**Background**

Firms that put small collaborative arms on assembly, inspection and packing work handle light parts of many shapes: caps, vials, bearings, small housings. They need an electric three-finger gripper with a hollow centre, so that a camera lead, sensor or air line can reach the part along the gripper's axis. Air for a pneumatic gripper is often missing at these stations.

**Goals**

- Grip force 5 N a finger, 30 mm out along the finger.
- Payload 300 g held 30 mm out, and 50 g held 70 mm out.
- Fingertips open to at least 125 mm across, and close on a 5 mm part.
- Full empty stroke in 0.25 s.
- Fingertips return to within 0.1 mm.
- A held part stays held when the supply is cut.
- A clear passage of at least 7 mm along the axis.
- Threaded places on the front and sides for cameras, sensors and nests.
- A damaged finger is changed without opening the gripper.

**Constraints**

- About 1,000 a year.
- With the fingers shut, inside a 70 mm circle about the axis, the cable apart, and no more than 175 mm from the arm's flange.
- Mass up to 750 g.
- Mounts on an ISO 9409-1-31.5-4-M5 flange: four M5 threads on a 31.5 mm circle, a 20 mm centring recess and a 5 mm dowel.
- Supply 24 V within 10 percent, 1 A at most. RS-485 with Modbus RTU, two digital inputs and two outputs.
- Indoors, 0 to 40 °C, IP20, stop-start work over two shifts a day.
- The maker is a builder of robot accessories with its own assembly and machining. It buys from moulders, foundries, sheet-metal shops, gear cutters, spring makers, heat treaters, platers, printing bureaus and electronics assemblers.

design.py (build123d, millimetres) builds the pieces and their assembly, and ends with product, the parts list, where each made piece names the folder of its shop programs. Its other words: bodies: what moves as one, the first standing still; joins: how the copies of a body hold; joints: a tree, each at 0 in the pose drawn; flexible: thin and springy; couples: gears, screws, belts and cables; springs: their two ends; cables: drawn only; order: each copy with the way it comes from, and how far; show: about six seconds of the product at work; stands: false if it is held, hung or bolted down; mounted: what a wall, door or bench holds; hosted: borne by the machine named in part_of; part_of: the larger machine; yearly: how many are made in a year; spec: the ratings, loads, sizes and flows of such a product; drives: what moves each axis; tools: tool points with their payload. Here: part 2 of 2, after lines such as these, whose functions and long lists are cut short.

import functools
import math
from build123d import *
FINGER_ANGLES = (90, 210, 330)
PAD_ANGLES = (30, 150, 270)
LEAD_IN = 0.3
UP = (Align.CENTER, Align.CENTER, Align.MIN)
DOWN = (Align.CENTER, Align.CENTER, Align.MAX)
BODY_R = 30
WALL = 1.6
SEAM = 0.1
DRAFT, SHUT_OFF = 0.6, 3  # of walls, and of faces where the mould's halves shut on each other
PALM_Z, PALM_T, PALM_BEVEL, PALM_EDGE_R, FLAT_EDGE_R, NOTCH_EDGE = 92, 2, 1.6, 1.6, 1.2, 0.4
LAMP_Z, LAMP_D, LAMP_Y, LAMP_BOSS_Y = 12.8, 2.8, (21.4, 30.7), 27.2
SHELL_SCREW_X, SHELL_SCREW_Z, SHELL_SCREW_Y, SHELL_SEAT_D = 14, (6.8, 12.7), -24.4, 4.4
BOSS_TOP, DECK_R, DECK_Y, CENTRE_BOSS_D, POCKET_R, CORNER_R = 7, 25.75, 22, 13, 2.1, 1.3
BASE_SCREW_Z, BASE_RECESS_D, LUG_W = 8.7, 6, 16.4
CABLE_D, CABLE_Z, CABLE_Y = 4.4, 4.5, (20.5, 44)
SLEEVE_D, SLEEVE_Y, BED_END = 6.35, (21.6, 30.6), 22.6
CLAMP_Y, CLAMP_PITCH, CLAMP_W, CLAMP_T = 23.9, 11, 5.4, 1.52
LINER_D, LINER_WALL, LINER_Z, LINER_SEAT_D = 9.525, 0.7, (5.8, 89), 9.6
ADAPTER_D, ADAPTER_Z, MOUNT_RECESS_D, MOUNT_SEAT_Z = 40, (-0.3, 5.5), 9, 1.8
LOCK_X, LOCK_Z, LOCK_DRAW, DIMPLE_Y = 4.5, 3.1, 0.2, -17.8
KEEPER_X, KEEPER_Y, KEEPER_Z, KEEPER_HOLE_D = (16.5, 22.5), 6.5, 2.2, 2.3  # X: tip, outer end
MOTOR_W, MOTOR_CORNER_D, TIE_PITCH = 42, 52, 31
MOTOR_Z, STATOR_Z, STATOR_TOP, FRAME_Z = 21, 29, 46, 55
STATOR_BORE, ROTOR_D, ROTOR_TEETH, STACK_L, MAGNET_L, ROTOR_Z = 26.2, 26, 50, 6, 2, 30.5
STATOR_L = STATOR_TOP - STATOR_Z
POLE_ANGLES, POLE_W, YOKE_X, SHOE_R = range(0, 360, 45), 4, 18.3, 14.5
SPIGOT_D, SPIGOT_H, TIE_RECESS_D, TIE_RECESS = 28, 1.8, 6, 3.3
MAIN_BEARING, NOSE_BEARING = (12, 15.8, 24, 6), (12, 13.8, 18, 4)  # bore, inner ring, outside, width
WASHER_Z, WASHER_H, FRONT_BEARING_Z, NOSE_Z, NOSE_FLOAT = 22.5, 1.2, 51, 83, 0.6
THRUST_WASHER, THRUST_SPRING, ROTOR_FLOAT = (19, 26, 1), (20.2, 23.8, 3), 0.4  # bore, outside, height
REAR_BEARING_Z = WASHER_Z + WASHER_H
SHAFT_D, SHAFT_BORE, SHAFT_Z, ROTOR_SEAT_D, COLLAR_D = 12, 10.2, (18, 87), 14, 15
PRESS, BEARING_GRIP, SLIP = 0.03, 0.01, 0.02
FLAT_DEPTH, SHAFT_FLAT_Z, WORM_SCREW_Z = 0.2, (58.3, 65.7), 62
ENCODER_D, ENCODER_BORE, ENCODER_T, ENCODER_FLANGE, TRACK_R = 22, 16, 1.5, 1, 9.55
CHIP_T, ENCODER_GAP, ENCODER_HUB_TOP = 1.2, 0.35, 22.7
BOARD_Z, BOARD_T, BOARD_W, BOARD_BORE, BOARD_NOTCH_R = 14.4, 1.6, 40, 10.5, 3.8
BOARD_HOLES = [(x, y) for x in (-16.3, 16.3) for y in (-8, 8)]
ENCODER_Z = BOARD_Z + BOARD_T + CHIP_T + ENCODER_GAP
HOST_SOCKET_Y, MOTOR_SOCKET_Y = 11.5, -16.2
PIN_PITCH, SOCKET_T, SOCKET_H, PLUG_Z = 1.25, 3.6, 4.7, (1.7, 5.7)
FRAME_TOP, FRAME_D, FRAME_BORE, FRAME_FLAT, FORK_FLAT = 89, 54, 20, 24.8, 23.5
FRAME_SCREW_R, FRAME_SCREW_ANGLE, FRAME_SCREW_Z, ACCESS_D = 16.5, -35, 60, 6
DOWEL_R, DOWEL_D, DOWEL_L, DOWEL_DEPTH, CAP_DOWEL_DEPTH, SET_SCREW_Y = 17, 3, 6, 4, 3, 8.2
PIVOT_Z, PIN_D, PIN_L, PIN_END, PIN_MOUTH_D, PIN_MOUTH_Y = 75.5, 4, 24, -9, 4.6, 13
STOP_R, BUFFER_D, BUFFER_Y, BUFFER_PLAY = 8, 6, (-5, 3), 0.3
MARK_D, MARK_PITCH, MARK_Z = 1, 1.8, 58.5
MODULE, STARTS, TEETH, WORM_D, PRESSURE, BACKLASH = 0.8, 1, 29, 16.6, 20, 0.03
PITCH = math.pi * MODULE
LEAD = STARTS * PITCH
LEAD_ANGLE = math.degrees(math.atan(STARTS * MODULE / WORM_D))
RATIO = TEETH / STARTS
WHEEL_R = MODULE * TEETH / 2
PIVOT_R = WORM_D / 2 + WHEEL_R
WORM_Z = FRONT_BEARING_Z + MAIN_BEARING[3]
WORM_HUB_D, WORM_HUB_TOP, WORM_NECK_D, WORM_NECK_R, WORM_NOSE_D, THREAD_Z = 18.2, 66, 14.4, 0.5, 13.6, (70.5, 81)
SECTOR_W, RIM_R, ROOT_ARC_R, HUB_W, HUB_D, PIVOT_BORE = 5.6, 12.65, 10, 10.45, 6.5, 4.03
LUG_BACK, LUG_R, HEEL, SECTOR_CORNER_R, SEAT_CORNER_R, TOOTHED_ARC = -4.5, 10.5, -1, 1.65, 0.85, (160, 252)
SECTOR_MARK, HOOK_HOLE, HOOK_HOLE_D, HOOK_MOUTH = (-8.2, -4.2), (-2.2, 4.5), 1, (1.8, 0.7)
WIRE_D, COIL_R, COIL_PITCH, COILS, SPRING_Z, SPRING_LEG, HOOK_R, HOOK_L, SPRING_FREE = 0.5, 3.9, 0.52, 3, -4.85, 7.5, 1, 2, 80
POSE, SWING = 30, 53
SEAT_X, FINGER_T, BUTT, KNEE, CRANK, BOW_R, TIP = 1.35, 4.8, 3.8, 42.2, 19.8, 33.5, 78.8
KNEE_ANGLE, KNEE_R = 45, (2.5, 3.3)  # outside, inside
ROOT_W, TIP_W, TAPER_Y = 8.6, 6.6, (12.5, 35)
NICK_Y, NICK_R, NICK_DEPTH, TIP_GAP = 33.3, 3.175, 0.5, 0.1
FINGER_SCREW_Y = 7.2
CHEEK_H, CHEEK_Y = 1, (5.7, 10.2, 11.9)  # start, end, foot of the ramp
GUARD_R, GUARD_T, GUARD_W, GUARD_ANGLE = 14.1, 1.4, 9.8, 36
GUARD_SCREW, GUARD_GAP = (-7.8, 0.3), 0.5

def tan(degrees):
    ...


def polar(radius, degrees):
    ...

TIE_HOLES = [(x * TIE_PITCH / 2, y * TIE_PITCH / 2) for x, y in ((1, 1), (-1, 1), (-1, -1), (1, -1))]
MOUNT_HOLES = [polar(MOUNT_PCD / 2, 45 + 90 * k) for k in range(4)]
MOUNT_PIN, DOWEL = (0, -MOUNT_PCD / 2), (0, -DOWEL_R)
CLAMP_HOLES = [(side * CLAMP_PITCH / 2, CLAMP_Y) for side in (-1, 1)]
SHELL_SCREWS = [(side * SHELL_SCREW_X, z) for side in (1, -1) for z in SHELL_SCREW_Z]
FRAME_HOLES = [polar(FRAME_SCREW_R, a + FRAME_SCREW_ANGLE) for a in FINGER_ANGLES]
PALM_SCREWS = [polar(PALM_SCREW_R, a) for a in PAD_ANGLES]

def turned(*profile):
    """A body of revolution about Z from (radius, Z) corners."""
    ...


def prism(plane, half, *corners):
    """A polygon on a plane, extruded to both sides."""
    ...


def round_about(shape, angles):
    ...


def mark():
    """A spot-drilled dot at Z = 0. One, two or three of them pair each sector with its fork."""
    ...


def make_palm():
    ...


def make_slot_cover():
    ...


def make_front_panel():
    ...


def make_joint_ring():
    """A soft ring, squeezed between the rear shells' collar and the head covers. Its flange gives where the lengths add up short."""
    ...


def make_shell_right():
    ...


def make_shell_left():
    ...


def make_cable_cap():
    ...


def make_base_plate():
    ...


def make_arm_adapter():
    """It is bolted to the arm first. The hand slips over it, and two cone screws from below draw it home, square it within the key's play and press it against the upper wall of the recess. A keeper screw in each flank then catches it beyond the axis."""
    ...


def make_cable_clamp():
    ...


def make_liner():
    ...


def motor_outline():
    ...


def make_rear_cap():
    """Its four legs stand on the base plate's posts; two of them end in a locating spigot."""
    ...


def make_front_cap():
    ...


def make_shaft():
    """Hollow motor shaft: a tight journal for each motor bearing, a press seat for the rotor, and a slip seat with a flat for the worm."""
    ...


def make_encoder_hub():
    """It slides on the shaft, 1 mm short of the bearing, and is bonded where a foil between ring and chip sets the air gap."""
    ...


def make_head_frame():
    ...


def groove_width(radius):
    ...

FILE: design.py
def make_worm():
    bore, tip, root, hub, neck = SHAFT_D / 2, WORM_D / 2 + MODULE, WORM_D / 2 - 1.25 * MODULE, WORM_HUB_D / 2, WORM_NECK_D / 2
    with BuildPart() as turn:
        with BuildSketch(Plane.XZ):
            Polygon(*((r, side * groove_width(r) / 2) for r, side in ((root, -1), (tip + 0.1, -1), (tip + 0.1, 1), (root, 1))), align=None)
        sweep(path=Edge.make_helix(LEAD, LEAD, WORM_D / 2), is_frenet=True)
    with BuildPart() as thread:
        with Locations((0, 0, THREAD_Z[0])):
            Cylinder(tip, THREAD_Z[1] - THREAD_Z[0], rotation=(0, 0, 45), align=UP)
        for k in range(math.floor((THREAD_Z[0] - PIVOT_Z) / PITCH) - STARTS, math.ceil((THREAD_Z[1] - PIVOT_Z) / PITCH) + 1):
            add(Pos(0, 0, PIVOT_Z + k * PITCH) * turn.part, mode=Mode.SUBTRACT)
    with BuildPart() as worm:
        add(turned((0, WORM_Z), (COLLAR_D / 2, WORM_Z), (hub, WORM_Z + 0.5), (hub, WORM_HUB_TOP), (neck, WORM_HUB_TOP), (neck, NOSE_Z - 0.4), (WORM_NOSE_D / 2, NOSE_Z), (0, NOSE_Z)))
        fillet(worm.edges().filter_by_position(Axis.Z, WORM_HUB_TOP, WORM_HUB_TOP).filter_by(GeomType.CIRCLE).sort_by(SortBy.RADIUS)[0], WORM_NECK_R)
        add(thread.part)
        add(turned((0, WORM_Z), (bore + LEAD_IN, WORM_Z), (bore, WORM_Z + LEAD_IN), (bore, NOSE_Z), (0, NOSE_Z)), mode=Mode.SUBTRACT)
        with Locations((0, 0, WORM_SCREW_Z)):
            Cylinder(1.5, hub + 1, rotation=(0, 90, 0), align=UP, mode=Mode.SUBTRACT)
    return worm.part


def sector_gaps(station):
    """Angles of a sector's tooth gaps. Each station meets the worm a third of a lead higher."""
    step = 360 / TEETH
    gap = 180 + POSE - math.degrees(station * LEAD / 3 / WHEEL_R) + step / 2
    first, last = (round((a - gap) / step) for a in TOOTHED_ARC)
    return [gap + k * step for k in range(first, last + 1)]


def sector_marks(station):
    return [(SECTOR_MARK[0] + k * MARK_PITCH, SECTOR_MARK[1]) for k in range(station + 1)]


def sector_outline(station):
    """What is left of the wheel: toothed arc, finger seat, shoulder, and the bay whose ends meet the stop buffer just past the commanded range."""
    gaps, back = sector_gaps(station), SEAT_X + FINGER_T
    beyond = lambda start, angle: tuple(s + (g - s) * (1 + 2 / math.dist(start, polar(WHEEL_R, angle))) for s, g in zip(start, polar(WHEEL_R, angle)))
    ends, half = (-90, SWING - 90), BUFFER_D / 2 + BUFFER_PLAY
    at_buffer = lambda angle, side, reach=0: tuple(Vector(polar(STOP_R + reach, angle)) + Vector(polar(half, angle + side * 90)))[:2]
    ledge, seat = (LUG_BACK, BUTT), (SEAT_X, BUTT)
    lug = [(x, math.sqrt(LUG_R**2 - x**2)) for x in (SEAT_X, LUG_BACK)]
    bay = [polar(STOP_R - half, angle) for angle in ends]
    shut, heel = at_buffer(ends[0], -1, 0.6), at_buffer(ends[1], 1, 1)
    with BuildSketch() as outline:
        with BuildLine():
            first, last = beyond(ledge, gaps[0]), beyond(shut, gaps[-1])
            Polyline(lug[1], ledge, first, (-14, first[1]), (-14, -14), (last[0], -14), last, shut, at_buffer(ends[0], -1))
            RadiusArc(at_buffer(ends[0], -1), bay[0], half)
            RadiusArc(*bay, half - STOP_R)
            RadiusArc(bay[1], at_buffer(ends[1], 1), half)
            Polyline(at_buffer(ends[1], 1), heel, (heel[0], HEEL), (back, 1.8), (back, BUTT), seat, lug[0])
            RadiusArc(*lug, -LUG_R)
        make_face()
        fillet([outline.vertices().sort_by_distance((*corner, 0))[0] for corner in (ledge, (back, 1.8))], SECTOR_CORNER_R)
        fillet(outline.vertices().sort_by_distance((*seat, 0))[0], SEAT_CORNER_R)
    return outline.sketch


def throat(z, radius):
    """How far a cylinder round the worm's axis falls away at z from the wheel's middle."""
    return radius - math.sqrt(radius**2 - z**2)


def tooth_gap(z):
    """A worm wheel's tooth gap at z: the involute that the worm's section there generates, so that the flanks wrap the worm and bear along a line."""
    base, root = WHEEL_R * math.cos(math.radians(PRESSURE)), WHEEL_R - 1.25 * MODULE + throat(z, ROOT_ARC_R)
    width, foot = PITCH / 2 + BACKLASH - 2 * throat(z, WORM_D / 2) * tan(PRESSURE), max(base + 0.05, root + 0.2)
    involute = lambda r: math.sqrt((r / base) ** 2 - 1) - math.acos(base / r)
    half = lambda r: math.degrees(width / (2 * WHEEL_R) + involute(r) - involute(WHEEL_R))
    with BuildSketch() as space:
        with BuildLine():
            flanks = [ThreePointArc(*(polar(r, side * half(r)) for r in (foot, WHEEL_R + 0.1, RIM_R + 0.1))) for side in (1, -1)]
            Polyline(flanks[0] @ 0, polar(root, half(foot)), polar(root, -half(foot)), flanks[1] @ 0)
            Line(flanks[0] @ 1, flanks[1] @ 1)
        make_face()
    return Pos(0, 0, z) * Rot(0, 0, math.degrees(z * tan(LEAD_ANGLE) / WHEEL_R)) * space.sketch.face()


def sector(station):
    """Part of a throated worm wheel. Its bronze hub runs on the hardened pivot pin, between the cheeks of the fork."""
    with BuildPart() as gap:
        loft([tooth_gap(k * (SECTOR_W / 4 + 0.05)) for k in range(-2, 3)])
    with BuildPart() as wheel:
        Cylinder(HUB_D / 2, HUB_W)
        Hole(PIVOT_BORE / 2)
        chamfer(wheel.edges().filter_by(GeomType.CIRCLE), LEAD_IN)
        add(Pos(0, 0, -SECTOR_W / 2) * ring(HUB_D - 1, 2 * RIM_R, SECTOR_W))
        Torus(PIVOT_R, WORM_D / 2 - MODULE, mode=Mode.SUBTRACT)
        add(round_about(gap.part, sector_gaps(station)), mode=Mode.SUBTRACT)
        extrude(sector_outline(station), amount=HUB_W, both=True, mode=Mode.INTERSECT)
        for at, d in ((GUARD_SCREW, 2), (HOOK_HOLE, HOOK_HOLE_D)):
            with Locations(at):
                Hole(d / 2)
        with Locations((*HOOK_HOLE, -SECTOR_W / 2)):  # room for the bend of the spring's hook
            Cylinder(HOOK_MOUTH[0] / 2, HOOK_MOUTH[1], align=UP, mode=Mode.SUBTRACT)
        with Locations(((SEAT_X + LUG_BACK) / 2, FINGER_SCREW_Y)):
            Cylinder(1.5, SEAT_X - LUG_BACK, rotation=(0, 90, 0), mode=Mode.SUBTRACT)
        add([Pos(*at, SECTOR_W / 2) * mark() for at in sector_marks(station)], mode=Mode.SUBTRACT)
    return wheel.part


def make_sector_a():
    return sector(0)


def make_sector_b():
    return sector(1)


def make_sector_c():
    return sector(2)


def spring_path():
    """Wire of a sector's torsion spring: leg on the stop pin, coils round the hub, leg, and a hook that bears on the wall of its hole. Gives the edges, and the coils' angle."""
    start = POSE - 90 + math.degrees(math.acos((COIL_R + (PIN_D + WIRE_D) / 2) / STOP_R))
    hole = Vector(HOOK_HOLE)
    hook = hole + Vector(hole.Y, -hole.X).normalized() * (HOOK_HOLE_D - WIRE_D) / 2
    angle = 360 * COILS + (math.degrees(math.atan2(hook.Y, hook.X) - math.acos(COIL_R / hook.length)) - start) % 360
    coil = Pos(0, 0, SPRING_Z) * Rot(0, 0, start) * Edge.make_helix(COIL_PITCH, COIL_PITCH * angle / 360, COIL_R)
    knee = coil @ 1 + (coil % 1) * (math.sqrt(hook.length**2 - COIL_R**2) - HOOK_R)
    up = (Vector(0, 0, 1) - (coil % 1) * (coil % 1).Z).normalized()
    bend = Edge.make_tangent_arc(knee, coil % 1, knee + (coil % 1 + up) * HOOK_R)
    return [Edge.make_line(coil @ 0 - (coil % 0) * SPRING_LEG, coil @ 0), coil, Edge.make_line(coil @ 1, knee), bend, Edge.make_line(bend @ 1, bend @ 1 + up * HOOK_L)], angle


def make_sector_spring():
    """It keeps the sector on the flank that grips, with 7 N mm when open and 14 when shut, against 3 N mm of the finger's weight."""
    edges, _ = spring_path()
    with BuildPart() as spring:
        with BuildSketch(Plane(edges[0] @ 0, z_dir=edges[0] % 0)):
            Circle(WIRE_D / 2)
        sweep(path=Wire(edges))
    return spring.part


# ---------------------------------------------------------------- fingers
def finger_outline():
    back = SEAT_X + FINGER_T
    dx, dy = polar(1, KNEE_ANGLE)
    centre_x = back - CRANK + BOW_R
    centre_y = KNEE + (back - centre_x + BOW_R * dx) / tan(KNEE_ANGLE) + BOW_R * dy
    bow = lambda r: ((centre_x - r * dx, centre_y - r * dy), (centre_x - r, centre_y))
    outer, inner = bow(BOW_R), bow(BOW_R + FINGER_T)
    hollow, ramp, cheek = (SEAT_X, KNEE - FINGER_T * tan(KNEE_ANGLE / 2)), (SEAT_X, CHEEK_Y[2]), SEAT_X - CHEEK_H
    with BuildSketch() as side:
        with BuildLine():
            Polyline(inner[0], hollow, ramp, (cheek, CHEEK_Y[1]), (cheek, CHEEK_Y[0]), (cheek + CHEEK_Y[0] - BUTT, BUTT), (back, BUTT), (back, KNEE), outer[0])
            RadiusArc(*outer, BOW_R)
            Polyline(outer[1], (outer[1][0], TIP), (inner[1][0], TIP), inner[1])
            RadiusArc(*inner, BOW_R + FINGER_T)
        make_face()
        for corner, radius in (((back, KNEE), KNEE_R[0]), (hollow, KNEE_R[1]), (ramp, KNEE_R[1])):
            fillet(side.vertices().sort_by_distance((*corner, 0))[0], radius)
    return side.sketch


def make_finger():
    with BuildPart() as finger:
        extrude(finger_outline(), amount=ROOT_W / 2, both=True)
        with BuildSketch(Plane.YZ):  # taper, nicks for a grip sleeve, round tip
            with BuildLine():
                half = [(0, ROOT_W / 2), (TAPER_Y[0], ROOT_W / 2), (TAPER_Y[1], TIP_W / 2), (TIP - TIP_W / 2, TIP_W / 2)]
                edge = Polyline(*[(y, -z) for y, z in half[::-1]], *half)
                ThreePointArc(edge @ 1, (TIP, 0), edge @ 0)
            make_face()
            with Locations(*((NICK_Y, side * (TIP_W / 2 - NICK_DEPTH + NICK_R)) for side in (1, -1))):
                Circle(NICK_R, mode=Mode.SUBTRACT)
        extrude(amount=25, both=True, mode=Mode.INTERSECT)
        apex = TIP_GAP - PIVOT_R  # the three tips meet in wedges of 120 degrees
        add(prism(Plane.XZ, 100, (apex, 0), (apex + 30, 30 * tan(60)), (apex + 30, -30 * tan(60))), mode=Mode.INTERSECT)
        with Locations((SEAT_X, BUTT)):  # a groove that straddles the sector's lug, so that a changed finger points the same way
            Box(2 * CHEEK_H, 12, SECTOR_W + SLIP, align=(Align.MAX, Align.MIN, Align.CENTER), mode=Mode.SUBTRACT)
        with Locations((SEAT_X, FINGER_SCREW_Y)):
            Cylinder(1.6, 12, rotation=(0, 90, 0), mode=Mode.SUBTRACT)
    return finger.part


def make_guard():
    """The curved shield that closes the palm's notch and rolls under the palm as the finger shuts."""
    end, clear = polar(20, 90 + GUARD_ANGLE), SEAT_X - CHEEK_H - GUARD_GAP
    with BuildPart() as guard:
        with BuildSketch(Plane.XZ):
            lean = (GUARD_W - WALL) * tan(DRAFT)
            Polygon((HUB_D / 2 + SEAM, GUARD_W / 2), (HUB_D / 2 + SEAM, SECTOR_W / 2), (GUARD_R - GUARD_T, SECTOR_W / 2),
                    (GUARD_R - GUARD_T + lean, -GUARD_W / 2), (GUARD_R - lean * 1.2, -GUARD_W / 2), (GUARD_R, GUARD_W / 2), align=None)
        revolve()
        with BuildSketch(Plane.XY.offset(-GUARD_W / 2)):  # cheek
            Polygon((clear, 0), (clear, CHEEK_Y[1] + 0.6), (SEAT_X - GUARD_GAP, CHEEK_Y[2] + 0.2), (SEAT_X - GUARD_GAP, 20), end, polar(GUARD_R - GUARD_T - 0.3, 90 + GUARD_ANGLE),
                    *(Vector(GUARD_SCREW) + corner for corner in ((-3.3, 1), (-3.3, -1.5), (-1.5, -3.3), (6.5, -3.3))), align=None)
        extrude(amount=GUARD_W, taper=DRAFT, mode=Mode.INTERSECT)
        with Locations((*GUARD_SCREW, GUARD_W / 2)):
            CounterSinkHole(1.1, 2.24, counter_sink_angle=90)
    return guard.part


def board_outline():
    with BuildSketch() as outline:
        Rectangle(BOARD_W, BOARD_W)
        with GridLocations(TIE_PITCH + 10, TIE_PITCH + 10, 2, 2):
            RectangleRounded(10 + 2 * BOARD_NOTCH_R, 10 + 2 * BOARD_NOTCH_R, BOARD_NOTCH_R, mode=Mode.SUBTRACT)
        Circle(BOARD_BORE / 2, mode=Mode.SUBTRACT)
    return outline.sketch


def make_control_board():
    with BuildPart() as board:
        extrude(board_outline(), amount=BOARD_T)
        with Locations(*BOARD_HOLES):
            Hole(1.1)
    return board.part


# ---------------------------------------------------------------- bought parts
def ring(bore, outside, length):
    with BuildPart() as body:
        Cylinder(outside / 2, length, align=UP)
        Hole(bore / 2)
    return body.part


def pole_wrap(x0, x1, inner, outer):
    """A band round the stator pole on +X, from inner to outer off the steel."""
    with BuildPart() as band:
        with BuildSketch(Plane.YZ.offset(x0)):
            with Locations((0, STATOR_L / 2)):
                RectangleRounded(POLE_W + 2 * outer, STATOR_L + 2 * outer, outer)
                if inner:
                    RectangleRounded(POLE_W + 2 * inner, STATOR_L + 2 * inner, inner, mode=Mode.SUBTRACT)
                else:
                    Rectangle(POLE_W, STATOR_L, mode=Mode.SUBTRACT)
        extrude(amount=x1 - x0)
    return band.part


def make_stator_core():
    with BuildSketch() as shoe:
        Polygon((0, 0), polar(20, -20), polar(20, 20), align=None)
        Circle(SHOE_R, mode=Mode.INTERSECT)
        with Locations((YOKE_X - 2, 0)):
            Rectangle(6, POLE_W)
        Circle(STATOR_BORE / 2, mode=Mode.SUBTRACT)
        with PolarLocations(STATOR_BORE / 2, 5, -2 * 360 / ROTOR_TEETH, 5 * 360 / ROTOR_TEETH):
            Rectangle(1.2, 0.9, mode=Mode.SUBTRACT)
    with BuildPart() as core:
        with BuildSketch():
            add(motor_outline())
            RegularPolygon(YOKE_X, 8, major_radius=False, rotation=22.5, mode=Mode.SUBTRACT)
            add(round_about(shoe.sketch, POLE_ANGLES))
            with Locations(*TIE_HOLES):
                Circle(1.7, mode=Mode.SUBTRACT)
        extrude(amount=STATOR_L)
    return core.part


def make_coil_former():
    bobbin = pole_wrap(SHOE_R, YOKE_X, 0, 0.4) + pole_wrap(SHOE_R, SHOE_R + 0.4, 0, 3.2) + pole_wrap(YOKE_X - 0.4, YOKE_X, 0, 3.4)
    with BuildPart() as former:
        with BuildSketch():
            RegularPolygon(YOKE_X, 8, major_radius=False, rotation=22.5)
            RegularPolygon(YOKE_X - 0.4, 8, major_radius=False, rotation=22.5, mode=Mode.SUBTRACT)
        extrude(amount=STATOR_L)
        with PolarLocations(YOKE_X, 8):
            Box(4, POLE_W, STATOR_L, align=UP, mode=Mode.SUBTRACT)
        add(round_about(bobbin, POLE_ANGLES))
    return former.part


def make_winding():
    with BuildPart() as winding:
        add(Pos(0, 0, -2.6) * ring(32.6, 34.2, 0.8))  # links from coil to coil
        add(round_about(pole_wrap(SHOE_R + 0.4, YOKE_X - 0.4, 0.4, 3), POLE_ANGLES))
    return winding.part


def make_rotor_stack():
    with BuildPart() as stack:
        with BuildSketch():
            Circle(ROTOR_D / 2)
            with PolarLocations(ROTOR_D / 2, ROTOR_TEETH):
                Rectangle(1.4, 0.9, mode=Mode.SUBTRACT)
            Circle(ROTOR_SEAT_D / 2, mode=Mode.SUBTRACT)
        extrude(amount=STACK_L)
    return stack.part


def bearing_rings(bore, inner, outside, width):  # balls and shields go with the outer ring
    return ring(bore, inner, width), ring(inner + 0.1, outside, width)


def make_wave_washer():
    sheet = 0.3
    wave = (WASHER_H - sheet) / 2
    rim = lambda r: Edge.make_spline([(*polar(r, a), wave + wave * math.cos(math.radians(3 * a))) for a in range(0, 360, 10)], periodic=True)
    with BuildPart() as washer:
        extrude(Face.make_surface_from_curves(rim(10), rim(11.8)), amount=sheet, dir=(0, 0, 1))
    return washer.part


def dowel(d, length):
    with BuildPart() as pin:
        Cylinder(d / 2, length, align=UP)
        chamfer(pin.edges().filter_by(GeomType.CIRCLE), LEAD_IN)
    return pin.part


def make_pull_dowel():
    with BuildPart() as pin:
        add(dowel(PIN_D, PIN_L))
        with Locations((0, 0, PIN_L)):  # thread for a puller
            Hole(1.25, 5)
    return pin.part


def screw(d, length, head, key, socket):
    """A hexagon socket screw; head is its outline as (radius, Z) corners from the shank up."""
    top = head[-1][1]
    with BuildPart() as body:
        add(turned((0, -length), (0.38 * d, -length), (d / 2, 0.12 * d - length), *head, (0, top)))
        with BuildSketch(Plane.XY.offset(top)):
            RegularPolygon(key / 2, 6, major_radius=False)
        extrude(amount=-socket, mode=Mode.SUBTRACT)
    return body.part


def cap_screw(d, length):
    r, key = {2: (1.9, 1.5), 3: (2.75, 2.5)}[d]
    return screw(d, length, ((d / 2, 0), (r, 0), (r, 0.9 * d), (r - 0.08 * d, d)), key, 0.55 * d)


def low_head_screw(d, length):
    r, height, key, depth = {2: (2, 0.6, 1.3, 0.9), 3: (3, 1.3, 2, 1.5), 5: (4.25, 3.5, 3, 2.7)}[d]
    return screw(d, length, ((d / 2, 0), (r, 0), (r, height - 0.15), (r - 0.15, height)), key, depth)


def button_screw(length):
    return screw(3, length, ((1.5, 0), (2.85, 0), (2.85, 0.25), (2.6, 0.66), (2, 1.2), (1.25, 1.65)), 2, 1.04)


def countersunk_screw(d, length):
    return screw(d, length, ((d / 2, -0.62 * d), (1.12 * d, 0)), {2: 1.3, 3: 2}[d], 0.44 * d)


def set_screw(length, d=3):
    return screw(d, length, ((d / 2, 0),), {2: 0.9, 3: 1.5}[d], 0.39 * d)


def make_lock_screw():
    """Cone-point set screw M4 x 8, with the cone's apex at the origin."""
    with BuildPart() as body:
        add(turned((0, 0.5), (0.5, 0.5), (2, 2), (2, 8.5), (0, 8.5)))
        with BuildSketch(Plane.XY.offset(8.5)):
            RegularPolygon(1, 6, major_radius=False)
        extrude(amount=-2.5, mode=Mode.SUBTRACT)
    return body.part


def standoff(d, across, length, stud):
    with BuildPart() as post:
        with BuildSketch():
            RegularPolygon(across / 2, 6, major_radius=False)
        extrude(amount=length)
        with Locations((0, 0, 1)):
            Cylinder(d / 2, length, align=UP, mode=Mode.SUBTRACT)
        Cylinder(d / 2, stud, align=DOWN)
    return post.part


def plug_section(pins, grip=0):
    with BuildSketch() as section:
        Rectangle((pins - 1) * PIN_PITCH + 1.9 + grip, 2.2 + grip)
        with Locations((0, 1.2)):  # key
            Rectangle((pins - 1) * PIN_PITCH - 1, 0.4)
    return section.sketch


def socket(pins):
    """A 1.25 mm wire-to-board header, open toward +Z."""
    with BuildPart() as body:
        Box((pins - 1) * PIN_PITCH + 3, SOCKET_T, SOCKET_H, align=UP)
        extrude(Pos(0, 0, PLUG_Z[0]) * plug_section(pins), amount=SOCKET_H, mode=Mode.SUBTRACT)
    return body.part


def plug(pins):
    with BuildPart() as body:
        extrude(Pos(0, 0, PLUG_Z[0]) * plug_section(pins, PRESS), amount=PLUG_Z[1] - PLUG_Z[0])
        with Locations((0, 0, PLUG_Z[1])):
            Box((pins - 1) * PIN_PITCH + 3, 3.2, 0.8, align=DOWN)
    return body.part


def make_encoder_chip():
    with BuildPart() as chip:
        Box(6.5, 4.4, CHIP_T, align=UP)
        with GridLocations(0.65, 0, 10, 1):
            Box(0.25, 6.4, 0.3, align=UP)
    return chip.part


def make_light_pipe():
    with BuildPart() as pipe:
        Cylinder(LAMP_D / 2, LAMP_Y[1] - LAMP_Y[0], align=UP)
        fillet(pipe.edges().sort_by(Axis.Z)[-1], 0.6)
    return pipe.part


def make_cable():  # only the first, straight length of the 3 m lead
    with BuildPart() as cable:
        Cylinder(CABLE_D / 2, CABLE_Y[1] - CABLE_Y[0], align=UP)
    return cable.part


# ---------------------------------------------------------------- assembly
HAND = Pos(0, PALM_Z, BODY_R) * Rot(90, 0, 0)
SPINDLE = HAND * Rot(0, 0, FINGER_ANGLES[0])
FORKS = [HAND * Rot(0, 0, a) for a in FINGER_ANGLES]
KNUCKLES = [fork * Pos(PIVOT_R, 0, PIVOT_Z) * Rot(0, POSE, 0) * Rot(90, 0, 0) for fork in FORKS]
FLIP, ALONG_X, ALONG_Y = Rot(180, 0, 0), Rot(0, 90, 0), Rot(-90, 0, 0)
HOST_PORT = Pos(0, HOST_SOCKET_Y, BOARD_Z) * FLIP
MOTOR_PORT = Pos(0, MOTOR_SOCKET_Y + SOCKET_H / 2, BOARD_Z + BOARD_T + SOCKET_T / 2) * Rot(90, 0, 0)

if __name__ == "__main__":
    finger, guard, panel, slot_cover = make_finger(), make_guard(), make_front_panel(), make_slot_cover()
    spring, stack, pin = make_sector_spring(), make_rotor_stack(), make_pull_dowel()
    main_inner, main_outer = bearing_rings(*MAIN_BEARING)
    nose_inner, nose_outer = bearing_rings(*NOSE_BEARING)
    assembly = Compound(children=[
        HAND * make_base_plate(),  # Base plate-1
        HAND * make_arm_adapter(),  # Arm adapter-1
        *[HAND * Pos(*at, MOUNT_SEAT_Z) * low_head_screw(5, 8) for at in MOUNT_HOLES],  # Flange screw
        *[HAND * Pos(side * LOCK_X, DIMPLE_Y - LOCK_DRAW, LOCK_Z) * Rot(90, 0, 0) * make_lock_screw() for side in (1, -1)],  # Lock screw
        *[HAND * Pos(side * KEEPER_X[1], KEEPER_Y, KEEPER_Z) * Rot(0, side * 90, 0) * set_screw(6, 2) for side in (1, -1)],  # Keeper screw
        HAND * make_shell_right(),  # Shell right-1
        HAND * make_shell_left(),  # Shell left-1
        *[HAND * Pos(x, SHELL_SCREW_Y, z) * Rot(90, 0, 0) * low_head_screw(2, 4) for x, z in SHELL_SCREWS],  # Shell screw
        HAND * make_cable_cap(),  # Cable cap-1
        HAND * make_joint_ring(),  # Joint ring-1
        HAND * make_palm(),  # Palm-1
        *[fork * slot_cover for fork in FORKS],  # Slot cover
        *[HAND * Rot(0, 0, a) * panel for a in PAD_ANGLES],  # Front panel
        *[HAND * Pos(*at, FRAME_TOP + 1) * low_head_screw(3, 6) for at in PALM_SCREWS],  # Palm screw
        HAND * make_head_frame(),  # Head frame-1
        *[HAND * Pos(*at, FRAME_SCREW_Z) * cap_screw(3, 10) for at in FRAME_HOLES],  # Frame screw
        HAND * Pos(*DOWEL, FRAME_Z - CAP_DOWEL_DEPTH) * dowel(DOWEL_D, DOWEL_L),  # Frame dowel-1
        HAND * Pos(0, 0, LINER_Z[0]) * make_liner(),  # Liner-1
        *[knuckle * finger for knuckle in KNUCKLES],  # Finger
        *[knuckle * Pos(SEAT_X + FINGER_T, FINGER_SCREW_Y) * ALONG_X * button_screw(10) for knuckle in KNUCKLES],  # Finger screw
        *[knuckle * guard for knuckle in KNUCKLES],  # Guard
        *[knuckle * Pos(*GUARD_SCREW, GUARD_W / 2) * countersunk_screw(2, 6) for knuckle in KNUCKLES],  # Guard screw
        KNUCKLES[0] * make_sector_a(),  # Sector A-1
        KNUCKLES[1] * make_sector_b(),  # Sector B-1
        KNUCKLES[2] * make_sector_c(),  # Sector C-1
        *[knuckle * spring for knuckle in KNUCKLES],  # Sector spring
        *[fork * Pos(PIVOT_R, PIN_END, PIVOT_Z) * ALONG_Y * pin for fork in FORKS],  # Pivot pin
        *[fork * Pos(PIVOT_R, PIN_END, PIVOT_Z - STOP_R) * ALONG_Y * pin for fork in FORKS],  # Stop pin
        *[fork * Pos(PIVOT_R, BUFFER_Y[0], PIVOT_Z - STOP_R) * ALONG_Y * ring(PIN_D, BUFFER_D, BUFFER_Y[1] - BUFFER_Y[0]) for fork in FORKS],  # Stop buffer
        *[fork * Pos(PIVOT_R, SET_SCREW_Y, PIVOT_Z + PIN_D / 2 + 10) * set_screw(10) for fork in FORKS],  # Pivot set screw
        SPINDLE * make_worm(),  # Worm-1
        SPINDLE * Pos(SHAFT_D / 2 - FLAT_DEPTH + 3, 0, WORM_SCREW_Z) * ALONG_X * set_screw(3),  # Worm set screw-1
        SPINDLE * make_shaft(),  # Shaft-1
        *[HAND * Pos(0, 0, ROTOR_Z + k * (STACK_L + MAGNET_L)) * Rot(0, 0, k * 180 / ROTOR_TEETH) * stack for k in (0, 1)],  # Rotor stack
        HAND * Pos(0, 0, ROTOR_Z + STACK_L) * ring(ROTOR_SEAT_D + 0.2, ROTOR_D - 2, MAGNET_L),  # Rotor magnet-1
        HAND * Pos(0, 0, STATOR_Z) * make_stator_core(),  # Stator core-1
        HAND * Pos(0, 0, STATOR_Z) * make_coil_former(),  # Coil former-1
        HAND * Pos(0, 0, STATOR_Z) * make_winding(),  # Winding-1
        HAND * make_rear_cap(),  # Rear cap-1
        HAND * make_front_cap(),  # Front cap-1
        *[HAND * Pos(0, 0, z) * main_inner for z in (REAR_BEARING_Z, FRONT_BEARING_Z)],  # Motor bearing inner
        *[HAND * Pos(0, 0, z) * main_outer for z in (REAR_BEARING_Z, FRONT_BEARING_Z)],  # Motor bearing outer
        HAND * Pos(0, 0, NOSE_Z) * nose_inner,  # Nose bearing inner-1
        HAND * Pos(0, 0, NOSE_Z) * nose_outer,  # Nose bearing outer-1
        HAND * Pos(0, 0, WASHER_Z) * make_wave_washer(),  # Wave washer-1
        HAND * Pos(0, 0, WORM_Z) * ring(*THRUST_WASHER),  # Thrust washer-1
        HAND * Pos(0, 0, WORM_Z + THRUST_WASHER[2]) * ring(*THRUST_SPRING),  # Thrust spring-1
        *[HAND * Pos(*at, FRAME_Z - TIE_RECESS) * cap_screw(3, 30) for at in TIE_HOLES],  # Tie screw
        *[HAND * Pos(*at, BASE_SCREW_Z) * FLIP * cap_screw(3, 12) for at in TIE_HOLES],  # Base screw
        HAND * make_encoder_hub(),  # Encoder hub-1
        HAND * Pos(0, 0, ENCODER_Z) * ring(ENCODER_BORE, ENCODER_D, ENCODER_T),  # Encoder ring-1
        HAND * Pos(0, 0, BOARD_Z) * make_control_board(),  # Control board-1
        HAND * Pos(0, TRACK_R, BOARD_Z + BOARD_T) * make_encoder_chip(),  # Encoder chip-1
        *[HAND * Pos(*at, MOTOR_Z) * FLIP * standoff(2, 4, 5, stud=3) for at in BOARD_HOLES],  # Board standoff
        *[HAND * Pos(*at, BOARD_Z) * FLIP * cap_screw(2, 5) for at in BOARD_HOLES],  # Board screw
        HAND * HOST_PORT * socket(8),  # Host socket-1
        HAND * HOST_PORT * plug(8),  # Host plug-1
        HAND * MOTOR_PORT * socket(4),  # Motor socket-1
        HAND * MOTOR_PORT * plug(4),  # Motor plug-1
        HAND * Pos(0, LAMP_Y[0], LAMP_Z) * ALONG_Y * make_light_pipe(),  # Light pipe-1
        HAND * Pos(0, CABLE_Y[0], CABLE_Z) * ALONG_Y * make_cable(),  # Cable-1
        HAND * Pos(0, SLEEVE_Y[0], CABLE_Z) * ALONG_Y * ring(CABLE_D, SLEEVE_D, SLEEVE_Y[1] - SLEEVE_Y[0]),  # Cable grommet-1
        HAND * Pos(0, 0, BOSS_TOP) * make_cable_clamp(),  # Cable clamp-1
        *[HAND * Pos(*at, BOSS_TOP + CLAMP_T) * cap_screw(2, 5) for at in CLAMP_HOLES],  # Clamp screw
    ])


def spot(x, y, z, frame=HAND):
    return [round(v, 4) for v in (frame * Pos(x, y, z)).position]


def way(x, y, z, frame=HAND):
    return [round(v, 6) for v in (frame * Pos(x, y, z)).position - frame.position]


def copies(name, count):
    return [f"{name}-{k + 1}" for k in range(count)]


def made(name, material, finish):
    return {name: {"folder": name.lower().replace(" ", "_"), "material": material, "finish": finish}}


def bought(name, material, finish, grams, *threads):
    entry = {"bought": name, "material": material, "finish": finish, "grams": grams}
    if threads:
        entry["threads"] = [{"male": male, "d": d, "pitch": {2: 0.4, 3: 0.5, 4: 0.7, 5: 0.8}[d], "from": [0, 0, z0], "to": [0, 0, z1]} for male, d, z0, z1 in threads]
    return entry


def put(names, direction=None, travel=None):
    step = {"put": [names] if isinstance(names, str) else names}
    return {**step, "from": direction, "travel": travel} if direction else step


BLUE, WHITE = "#7485c2 plastic", "#f1f2f4 plastic"
STATOR = "frameless hybrid stepper motor stator 42 x 17 +-0.15, two-phase, 1.8 degrees, 24 V, 0.7 A, 0.2 N m holding"
ROTOR = "frameless hybrid stepper motor rotor 26 x 14 x 14, 50 teeth"
NOSE = "thin section ball bearing 6701, 12 x 18 x 4"
PIN = bought("hardened pull dowel 4 m6 x 24 with vent flat, steel, DIN 7979 D", "hardened steel, 60 HRC", "ground steel", 2.17)
SECTORS = [f"Sector {letter}-1" for letter in "ABC"]
FRONT, REAR, TOP, BOTTOM = way(0, 0, 1), way(0, 0, -1), way(0, 1, 0), way(0, -1, 0)
SHUT, OPEN = -POSE, SWING - POSE  # the tips meet; the tips span 143 mm
CORE_COLOURS = ("red", "black", "white", "green", "yellow", "orange", "blue", "brown")
LEAD_COLOURS = ("red", "blue", "green", "black")


def core(k):
    """One core of the host cable, from the jacket's end to its contact in the plug."""
    x, z, pin = (k // 2 - 1.5) * 0.85, CABLE_Z + (0.45 if k % 2 else -0.45), (k - 3.5) * PIN_PITCH
    return [["housing", spot(x, CABLE_Y[0], z), BOTTOM], ["housing", spot(0.9 * pin, HOST_SOCKET_Y + 3.2, z), BOTTOM],
            ["housing", spot(pin, HOST_SOCKET_Y, BOARD_Z - PLUG_Z[1]), FRONT]]


def lead(k):
    """One motor lead, from the winding through the rear cap's notch to the plug."""
    x, z0, z1 = (k - 1.5) * PIN_PITCH, STATOR_Z - 2, BOARD_Z + BOARD_T + SOCKET_T / 2
    return [["housing", spot(x, -YOKE_X, z0), BOTTOM], ["housing", spot(x, -20.2, z0), BOTTOM], ["housing", spot(x, -23.4, z0 - 3.4), REAR],
            ["housing", spot(x, -23.4, z1 + 3.6), REAR],
            ["housing", spot(x, MOTOR_SOCKET_Y + SOCKET_H / 2 - PLUG_Z[1], z1), TOP]]


def knuckle_steps(k):
    fork, knuckle, n = FORKS[k], KNUCKLES[k], k + 1
    return [{"group": f"knuckle {n}", "steps": [put(SECTORS[k]), put(f"Sector spring-{n}", way(0, 0, -1, knuckle), 8),
                                                 put(f"Guard-{n}", way(0, 0, 1, knuckle), 14), put(f"Guard screw-{n}", way(0, 0, 1, knuckle), 10)]},
            put([f"@knuckle {n}", f"Stop buffer-{n}"], way(1, 0, 0, fork), 30), put([f"Pivot pin-{n}", f"Stop pin-{n}"], way(0, 1, 0, fork), 40),
            put(f"Pivot set screw-{n}", FRONT, 20)]


def spring_ends(k):
    edges, _ = spring_path()
    return {"copy": f"Sector spring-{k + 1}", "from": ["housing", spot(*edges[0] @ 0, KNUCKLES[k])], "to": [f"finger {k + 1}", spot(*edges[-1] @ 1, KNUCKLES[k])]}


RATINGS = (((SEAT_X, 30), 5, 0.3), ((SEAT_X - CRANK + 0.9, 70), 2.1, 0.05))

product = {
    "name": "Electric three-finger gripper with a hollow centre",
    "yearly": 1000,
    "pieces": {
        **made("Base plate", "aluminium 6061-T6", "grey anodised aluminium"),
        **made("Arm adapter", "aluminium 6061-T6", "aluminium"),
        **made("Shell right", "PC-ABS", WHITE),
        **made("Shell left", "PC-ABS", WHITE),
        **made("Cable cap", "PC-ABS", WHITE),
        **made("Joint ring", "TPE", "#45484c plastic"),

        **made("Palm", "PC-ABS", BLUE),
        **made("Slot cover", "PC-ABS", BLUE),
        **made("Front panel", "PC-ABS", WHITE),
        **made("Guard", "PC-ABS", BLUE),
        **made("Head frame", "aluminium 6061-T6", "aluminium"),
        **made("Finger", "aluminium 6061-T6", "black anodised"),  # the weak link: in a crash it bends at about 100 N, before screw and teeth give
        **made("Sector A", "phosphor bronze", "bronze"),
        **made("Sector B", "phosphor bronze", "bronze"),
        **made("Sector C", "phosphor bronze", "bronze"),
        **made("Sector spring", "spring steel", "bright steel"),
        **made("Worm", "case-hardening steel 16MnCr5", "steel"),
        **made("Shaft", "stainless steel 303", "stainless steel"),
        **made("Rear cap", "aluminium 6061-T6", "aluminium"),
        **made("Front cap", "aluminium 6061-T6", "aluminium"),
        **made("Encoder hub", "aluminium 6061-T6", "aluminium"),
        **made("Liner", "stainless steel 304", "blackened steel"),
        **made("Cable clamp", "stainless steel 304", "stainless steel"),
        **made("Control board", "FR4", "green plastic"),
        "Stator core": bought(STATOR, "electrical steel M400-50A", "blackened steel", 108),
        "Coil former": bought(STATOR, "PBT-GF30", "#d8cfae plastic", 3),
        "Winding": bought(STATOR, "copper", "copper", 27),
        "Rotor stack": bought(ROTOR, "electrical steel M400-50A", "steel", 16),
        "Rotor magnet": bought(ROTOR, "sintered neodymium", "nickel", 4.4),
        "Motor bearing inner": {"bought": "BEARING 6901"},
        "Motor bearing outer": {"bought": "BEARING 6901"},
        "Nose bearing inner": bought(NOSE, "bearing steel 100Cr6", "steel", 1.1),
        "Nose bearing outer": bought(NOSE, "bearing steel 100Cr6", "steel", 2),
        "Wave washer": {**bought("wave spring washer for bearing 6901, 23.6 x 20 x 0.3, free height 2.1, 30 N", "spring steel", "bright steel", 0.3), "flexible": True},
        "Thrust washer": bought("shim ring 19 x 26 x 1, steel, DIN 988", "steel", "bright steel", 1.9),
        "Thrust spring": bought("crest-to-crest wave spring 23.8 x 20.2, free height 5.4, 110 N at 3, 45 N/mm", "spring steel", "bright steel", 1),
        "Stop buffer": bought("rubber sleeve 4 x 6 x 8, 70 Shore A", "rubber NBR", "black rubber", 0.15),
        "Pivot pin": PIN,
        "Stop pin": PIN,
        "Frame dowel": bought("hardened dowel pin 3 m6 x 6, steel, ISO 8734", "hardened steel, 60 HRC", "ground steel", 0.33),
        # Every screw and set screw has a nylon locking patch, which the names leave out
        "Palm screw": bought("extra low head socket screw M3x6", "steel", "blackened steel", 0.6, (True, 3, 0, -6)),
        "Shell screw": bought("ultra low head socket screw M2x4", "stainless steel", "stainless steel", 0.13, (True, 2, 0, -4)),
        "Flange screw": {**bought("low head socket screw M5x8, DIN 7984", "steel", "blackened steel", 2.4, (True, 5, 0, -8)), "hosted": True},
        "Lock screw": bought("cone-point set screw M4x8, ISO 4027", "steel", "blackened steel", 0.55, (True, 4, 8.5, 2)),
        "Keeper screw": bought("flat-point set screw M2x6, ISO 4026", "steel", "blackened steel", 0.12, (True, 2, 0, -6)),
        "Finger screw": {"bought": "ISO7380 M3x10"},
        "Guard screw": {"bought": "ISO10642 M2x6"},
        "Frame screw": {"bought": "ISO4762 M3x10"},
        "Tie screw": {"bought": "ISO4762 M3x30"},
        "Base screw": {"bought": "ISO4762 M3x12"},
        "Board screw": {"bought": "ISO4762 M2x5"},
        "Clamp screw": {"bought": "ISO4762 M2x5"},
        "Pivot set screw": {"bought": "ISO4026 M3x10"},
        "Worm set screw": {"bought": "ISO4026 M3x3"},
        "Board standoff": bought("male-female hexagon standoff M2 x 5 + 3, 4 across flats, brass", "brass", "brass", 0.55, (True, 2, 0, -3), (False, 2, 5, 1)),
        "Encoder ring": bought("multipole encoder ring magnet 22 x 16 x 1.5, 30 poles of 2 mm", "bonded ferrite", "dark grey plastic", 1),
        "Encoder chip": bought("AS5304 off-axis Hall encoder chip, TSSOP-20, 5 V", "epoxy", "black plastic", 0.1),
        "Host socket": bought("PicoBlade 53398-0871 board socket, 8 pins, 1 A", "PA6", "#e8e0c8 plastic", 0.3),
        "Host plug": bought("PicoBlade 51021-0800 keyed plug, 8 pins, 1 A", "PA6", "white plastic", 0.15),
        "Motor socket": bought("PicoBlade 53261-0471 board socket, 4 pins, 1 A", "PA6", "#e8e0c8 plastic", 0.2),
        "Motor plug": bought("PicoBlade 51021-0400 keyed plug, 4 pins, 1 A", "PA6", "white plastic", 0.1),
        "Light pipe": bought("rod light pipe 2.8 x 9.3", "PC", "#9aa3a8 plastic", 0.07),
        "Cable": bought("robot cable 8 x AWG 28, 4.4 mm jacket, 24 V supply and RS-485", "PVC", "black plastic", 0.7),
        "Cable grommet": bought("rubber sleeve grommet, bore 4 x wall 1 x 9", "rubber CR", "black rubber", 0.2),
    },
    "bodies": {
        "housing": ["Base plate-1"],
        "rotor": ["Shaft-1", "Worm-1", "Rotor magnet-1", "Encoder hub-1", "Encoder ring-1", "Nose bearing inner-1", *copies("Rotor stack", 2),
                  *copies("Motor bearing inner", 2), "Worm set screw-1"],
        **{f"finger {n}": [f"Finger-{n}", SECTORS[n - 1], f"Finger screw-{n}", f"Guard-{n}", f"Guard screw-{n}", f"Sector spring-{n}"] for n in (1, 2, 3)},
    },
    "joins": [
        *[[name, "Shaft-1", "press"] for name in (*copies("Rotor stack", 2), *copies("Motor bearing inner", 2))],
        ["Encoder hub-1", "Shaft-1", "glue"],
        ["Worm-1", "Shaft-1", "glue"],  # retaining compound takes the thrust; the set screw keys the worm, and is only nipped on the thin shaft
        ["Nose bearing inner-1", "Shaft-1", "glue"],
        ["Encoder ring-1", "Encoder hub-1", "glue"],
        ["Liner-1", "Base plate-1", "glue"],  # over 5.7 mm, once both its seats hold it straight; palm and adapter shut it in
        ["Frame dowel-1", "Front cap-1", "press"],
        *[[f"Stop buffer-{n}", f"Stop pin-{n}", "press"] for n in (1, 2, 3)],  # stretched on
        *[[name, "Head frame-1", "press"] for name in copies("Front panel", 3) + copies("Slot cover", 3)],  # by two pegs each
        *[[name, "Control board-1", "solder"] for name in ("Encoder chip-1", "Host socket-1", "Motor socket-1")],
        ["Host plug-1", "Host socket-1", "press"],  # a friction lock that pulls apart by hand
        ["Motor plug-1", "Motor socket-1", "press"],  # a friction lock that pulls apart by hand
        ["Light pipe-1", "Cable cap-1", "glue"],
        ["Cable-1", "Cable grommet-1", "press"],  # stretched on, then squeezed by the cable clamp
    ],
    "joints": [
        {"name": "motor", "type": "hinge", "on": "housing", "moves": "rotor", "at": spot(0, 0, FRONT_BEARING_Z), "axis": FRONT},
        *[{"name": f"finger {k + 1}", "type": "hinge", "on": "housing", "moves": f"finger {k + 1}", "at": spot(PIVOT_R, 0, PIVOT_Z, fork),
           "axis": way(0, 1, 0, fork), "range": [SHUT, OPEN]} for k, fork in enumerate(FORKS)],
    ],
    "couples": [
        {"follows": "motor", "drive": "finger 1", "ratio": -RATIO, "between": ["Worm-1", SECTORS[0]]},  # the greased worm drives this sector too
        *[{"follows": f"finger {n}", "drive": "motor", "ratio": -1 / RATIO, "between": [SECTORS[n - 1], "Worm-1"]} for n in (2, 3)],
    ],
    "springs": [spring_ends(k) for k in range(3)],
    # The rubber buffers lie 2 degrees beyond each end of the commanded range; only homing, at 100 rpm and a third of the current, meets the open one.
    # The rated grip and the sector springs, through 29 : 1 at an efficiency of 0.31, ask 0.055 N m of the motor, which gives 0.14 N m at 0.7 A and low speed.
    # The 0.25 s stroke runs unloaded: at its 1280 rpm the motor gives 0.043 N m; speeding up and the springs ask 0.034 N m.
    # The thrust spring keeps the worm from wedging. Less the wave washer, it holds the rotor on its seat up to 80 N of thrust, the peak grip. Where the fingers
    # close on a hard part at speed, the rotor lifts by up to 0.4 mm and the thrust stays under 105 N, which 0.11 N m undoes at a friction of 0.17.
    # A part that is gripped from inside is met in the slow second stage of the move, at 100 rpm.
    # Here and under "work", the torque of all three fingers stands on the first
    "drives": [{"joint": "finger 1", "by": ["Stator core-1", "Rotor stack-1"], "rated": 0.45, "peak": 0.9, "speed": SWING / 0.25, "brake": False}],
    "tools": [{"on": f"Finger-{k + 1}", "at": spot(*at, 0, knuckle), "payload_kg": round(kg / 3, 3)} for at, _, kg in RATINGS for k, knuckle in enumerate(KNUCKLES)],
    # Rails: 24 V, 0.6 A peak, from the arm by the host cable, through a 1 A fuse and a reverse diode; 5 V, 0.1 A, from the step-down converter U1; 3.3 V, 60 mA, from the regulator U2.
    # Motor: phase A from the H-bridge U6 and phase B from U7, 0.7 A each at the peak, by four leads to the motor socket J2. There is no brake: the worm locks itself at 2.8 degrees.
    # The current follows the load, 0.28 A at the rated grip. The thermistor R16, beside a standoff of the rear cap, lets the controller cut the bridges at 75 C.
    # Encoder: the chip U5 on the board, on 5 V, with A, B and index to the controller U3. Lamps: D4 and D5 behind the light pipe.
    # Host socket J1: 24 V, 0 V, RS-485 A and B (the fail-safe transceiver U4, behind the TVS array D6), two inputs, two clamped, current-limited low-side outputs (Q1, Q2). Stop: the arm's safety circuit cuts the 24 V.
    # C1 then runs the controller for 40 ms, in which it stores the count; the worm keeps the position, so the hand need not home with a part in it.
    "cables": [
        *[{"d": 0.8, "finish": f"{colour} plastic", "through": core(k)} for k, colour in enumerate(CORE_COLOURS)],
        *[{"d": 0.8, "finish": f"{colour} plastic", "through": lead(k)} for k, colour in enumerate(LEAD_COLOURS)],
    ],
    # The hand comes off the arm by its two keeper screws and two lock screws, a finger by its one screw, the head covers by the three in the palm.
    # Pins and sectors come out next, as the teeth don't pass the nose bearing; then the head frame comes off by its three screws.
    # With their own screws out and the base screws backed off, the rear shells lift away from clamp, plugs and board.
    "order": [
        put("Base plate-1"),
        {"group": "lead", "steps": [put("Cable-1"), put("Cable grommet-1", BOTTOM, 14)]},
        {"group": "rotor", "steps": [put("Shaft-1"), put([*copies("Rotor stack", 2), "Rotor magnet-1"], REAR, 32),
                                     put(["Motor bearing inner-1", "Motor bearing outer-1"], REAR, 16)]},
        {"group": "board", "steps": [put("Control board-1"), put(["Encoder chip-1", "Motor socket-1"], FRONT, 8), put("Host socket-1", REAR, 8)]},
        {"group": "motor", "steps": [
            put("Rear cap-1"),
            put("Wave washer-1", FRONT, 12),
            put(["Stator core-1", "Coil former-1", "Winding-1"], FRONT, 12),
            put("@rotor", FRONT, 40),
            put("Front cap-1", FRONT, 48),
            put(copies("Tie screw", 4), FRONT, 45),
            put(["Motor bearing inner-2", "Motor bearing outer-2"], FRONT, 42),
            put("Frame dowel-1", FRONT, 10),
            put("Encoder hub-1", REAR, 25),  # its adhesive cures with the board on, the foil in the gap and the rotor held on its front seat
            put("Encoder ring-1", REAR, 20),
            put(copies("Board standoff", 4), REAR, 25),
            put("@board", REAR, 22),
            put(copies("Board screw", 4), REAR, 20),
            put("Motor plug-1", BOTTOM, 8),
            put("Host plug-1", REAR, 12)]},
        put(["@motor", "@lead"], FRONT, 15),  # the lead hangs on the host plug by its cores
        put(copies("Base screw", 4), REAR, 25),
        put("Cable clamp-1", FRONT, 55),
        put(copies("Clamp screw", 2), FRONT, 55),
        {"group": "cap", "steps": [put("Cable cap-1"), put("Light pipe-1", TOP, 14)]},
        put("@cap", FRONT, 90),
        {"group": "shells", "steps": [put("Shell right-1"), put("Shell left-1", way(-1, 0, 0), 10)]},
        put("@shells", FRONT, 90),
        put(copies("Shell screw", 4), BOTTOM, 8),
        put("Joint ring-1", FRONT, 45),
        put("Worm-1", FRONT, 35),
        put("Worm set screw-1", TOP, 10),
        put(["Nose bearing inner-1", "Nose bearing outer-1"], FRONT, 8),
        put("Thrust washer-1", FRONT, 35),
        put("Thrust spring-1", FRONT, 35),
        put("Head frame-1", FRONT, 40),
        put(copies("Frame screw", 3), FRONT, 45),
        *[step for k in range(3) for step in knuckle_steps(k)],
        *[put(f"Front panel-{k + 1}", way(*polar(1, a), 0), 15) for k, a in enumerate(PAD_ANGLES)],
        *[{"put": [f"Slot cover-{k + 1}"], "path": [way(0, 0, 1.6), way(15, 0, 0, fork)]} for k, fork in enumerate(FORKS)],
        put("Palm-1", FRONT, 12),
        put(copies("Palm screw", 3), FRONT, 12),
        put("Liner-1", REAR, 95),
        *[put(f"{name}-{k + 1}", way(*polar(1, angle), 0, knuckle), 25) for k, knuckle in enumerate(KNUCKLES) for name, angle in (("Finger", POSE), ("Finger screw", 0))],
        {"group": "adapter", "steps": [put("Arm adapter-1"), put(copies("Flange screw", 4), FRONT, 14)]},  # on the arm's flange
        put("@adapter", REAR, 10),
        put(copies("Lock screw", 2), BOTTOM, 10),
        *[put(f"Keeper screw-{k + 1}", way(side, 0, 0), 10) for k, side in enumerate((1, -1))],
    ],
    "show": [
        {"move": {"finger 1": OPEN}, "seconds": 1},
        {"move": {"finger 1": 0.4 * SHUT}, "seconds": 1.2},
        {"move": {"finger 1": SHUT}, "seconds": 1.4},
        {"move": {"finger 1": OPEN}, "seconds": 1.4},
        {"move": {"finger 1": 0}, "seconds": 1},
    ],
    "stands": False,
    "mounted": ["Arm adapter-1"],
    "part_of": "collaborative robot arm",
    "spec": {
        "grams": 640, "volts": 24, "watts": 14, "ip": 20,
        "mates": [["Arm adapter-1", "PCD 31.5"]],
        "work": [{"drive": "motor", "by": "motor", "out": "finger 1", "travel": SWING, "newtons": 450, "rated": 140}],
        "loads": [{"on": f"Finger-{k + 1}", "newtons": newtons, "way": way(1, 0, 0, knuckle), "at": spot(*at, 0, knuckle)} for at, newtons, _ in RATINGS for k, knuckle in enumerate(KNUCKLES)],
    },
}
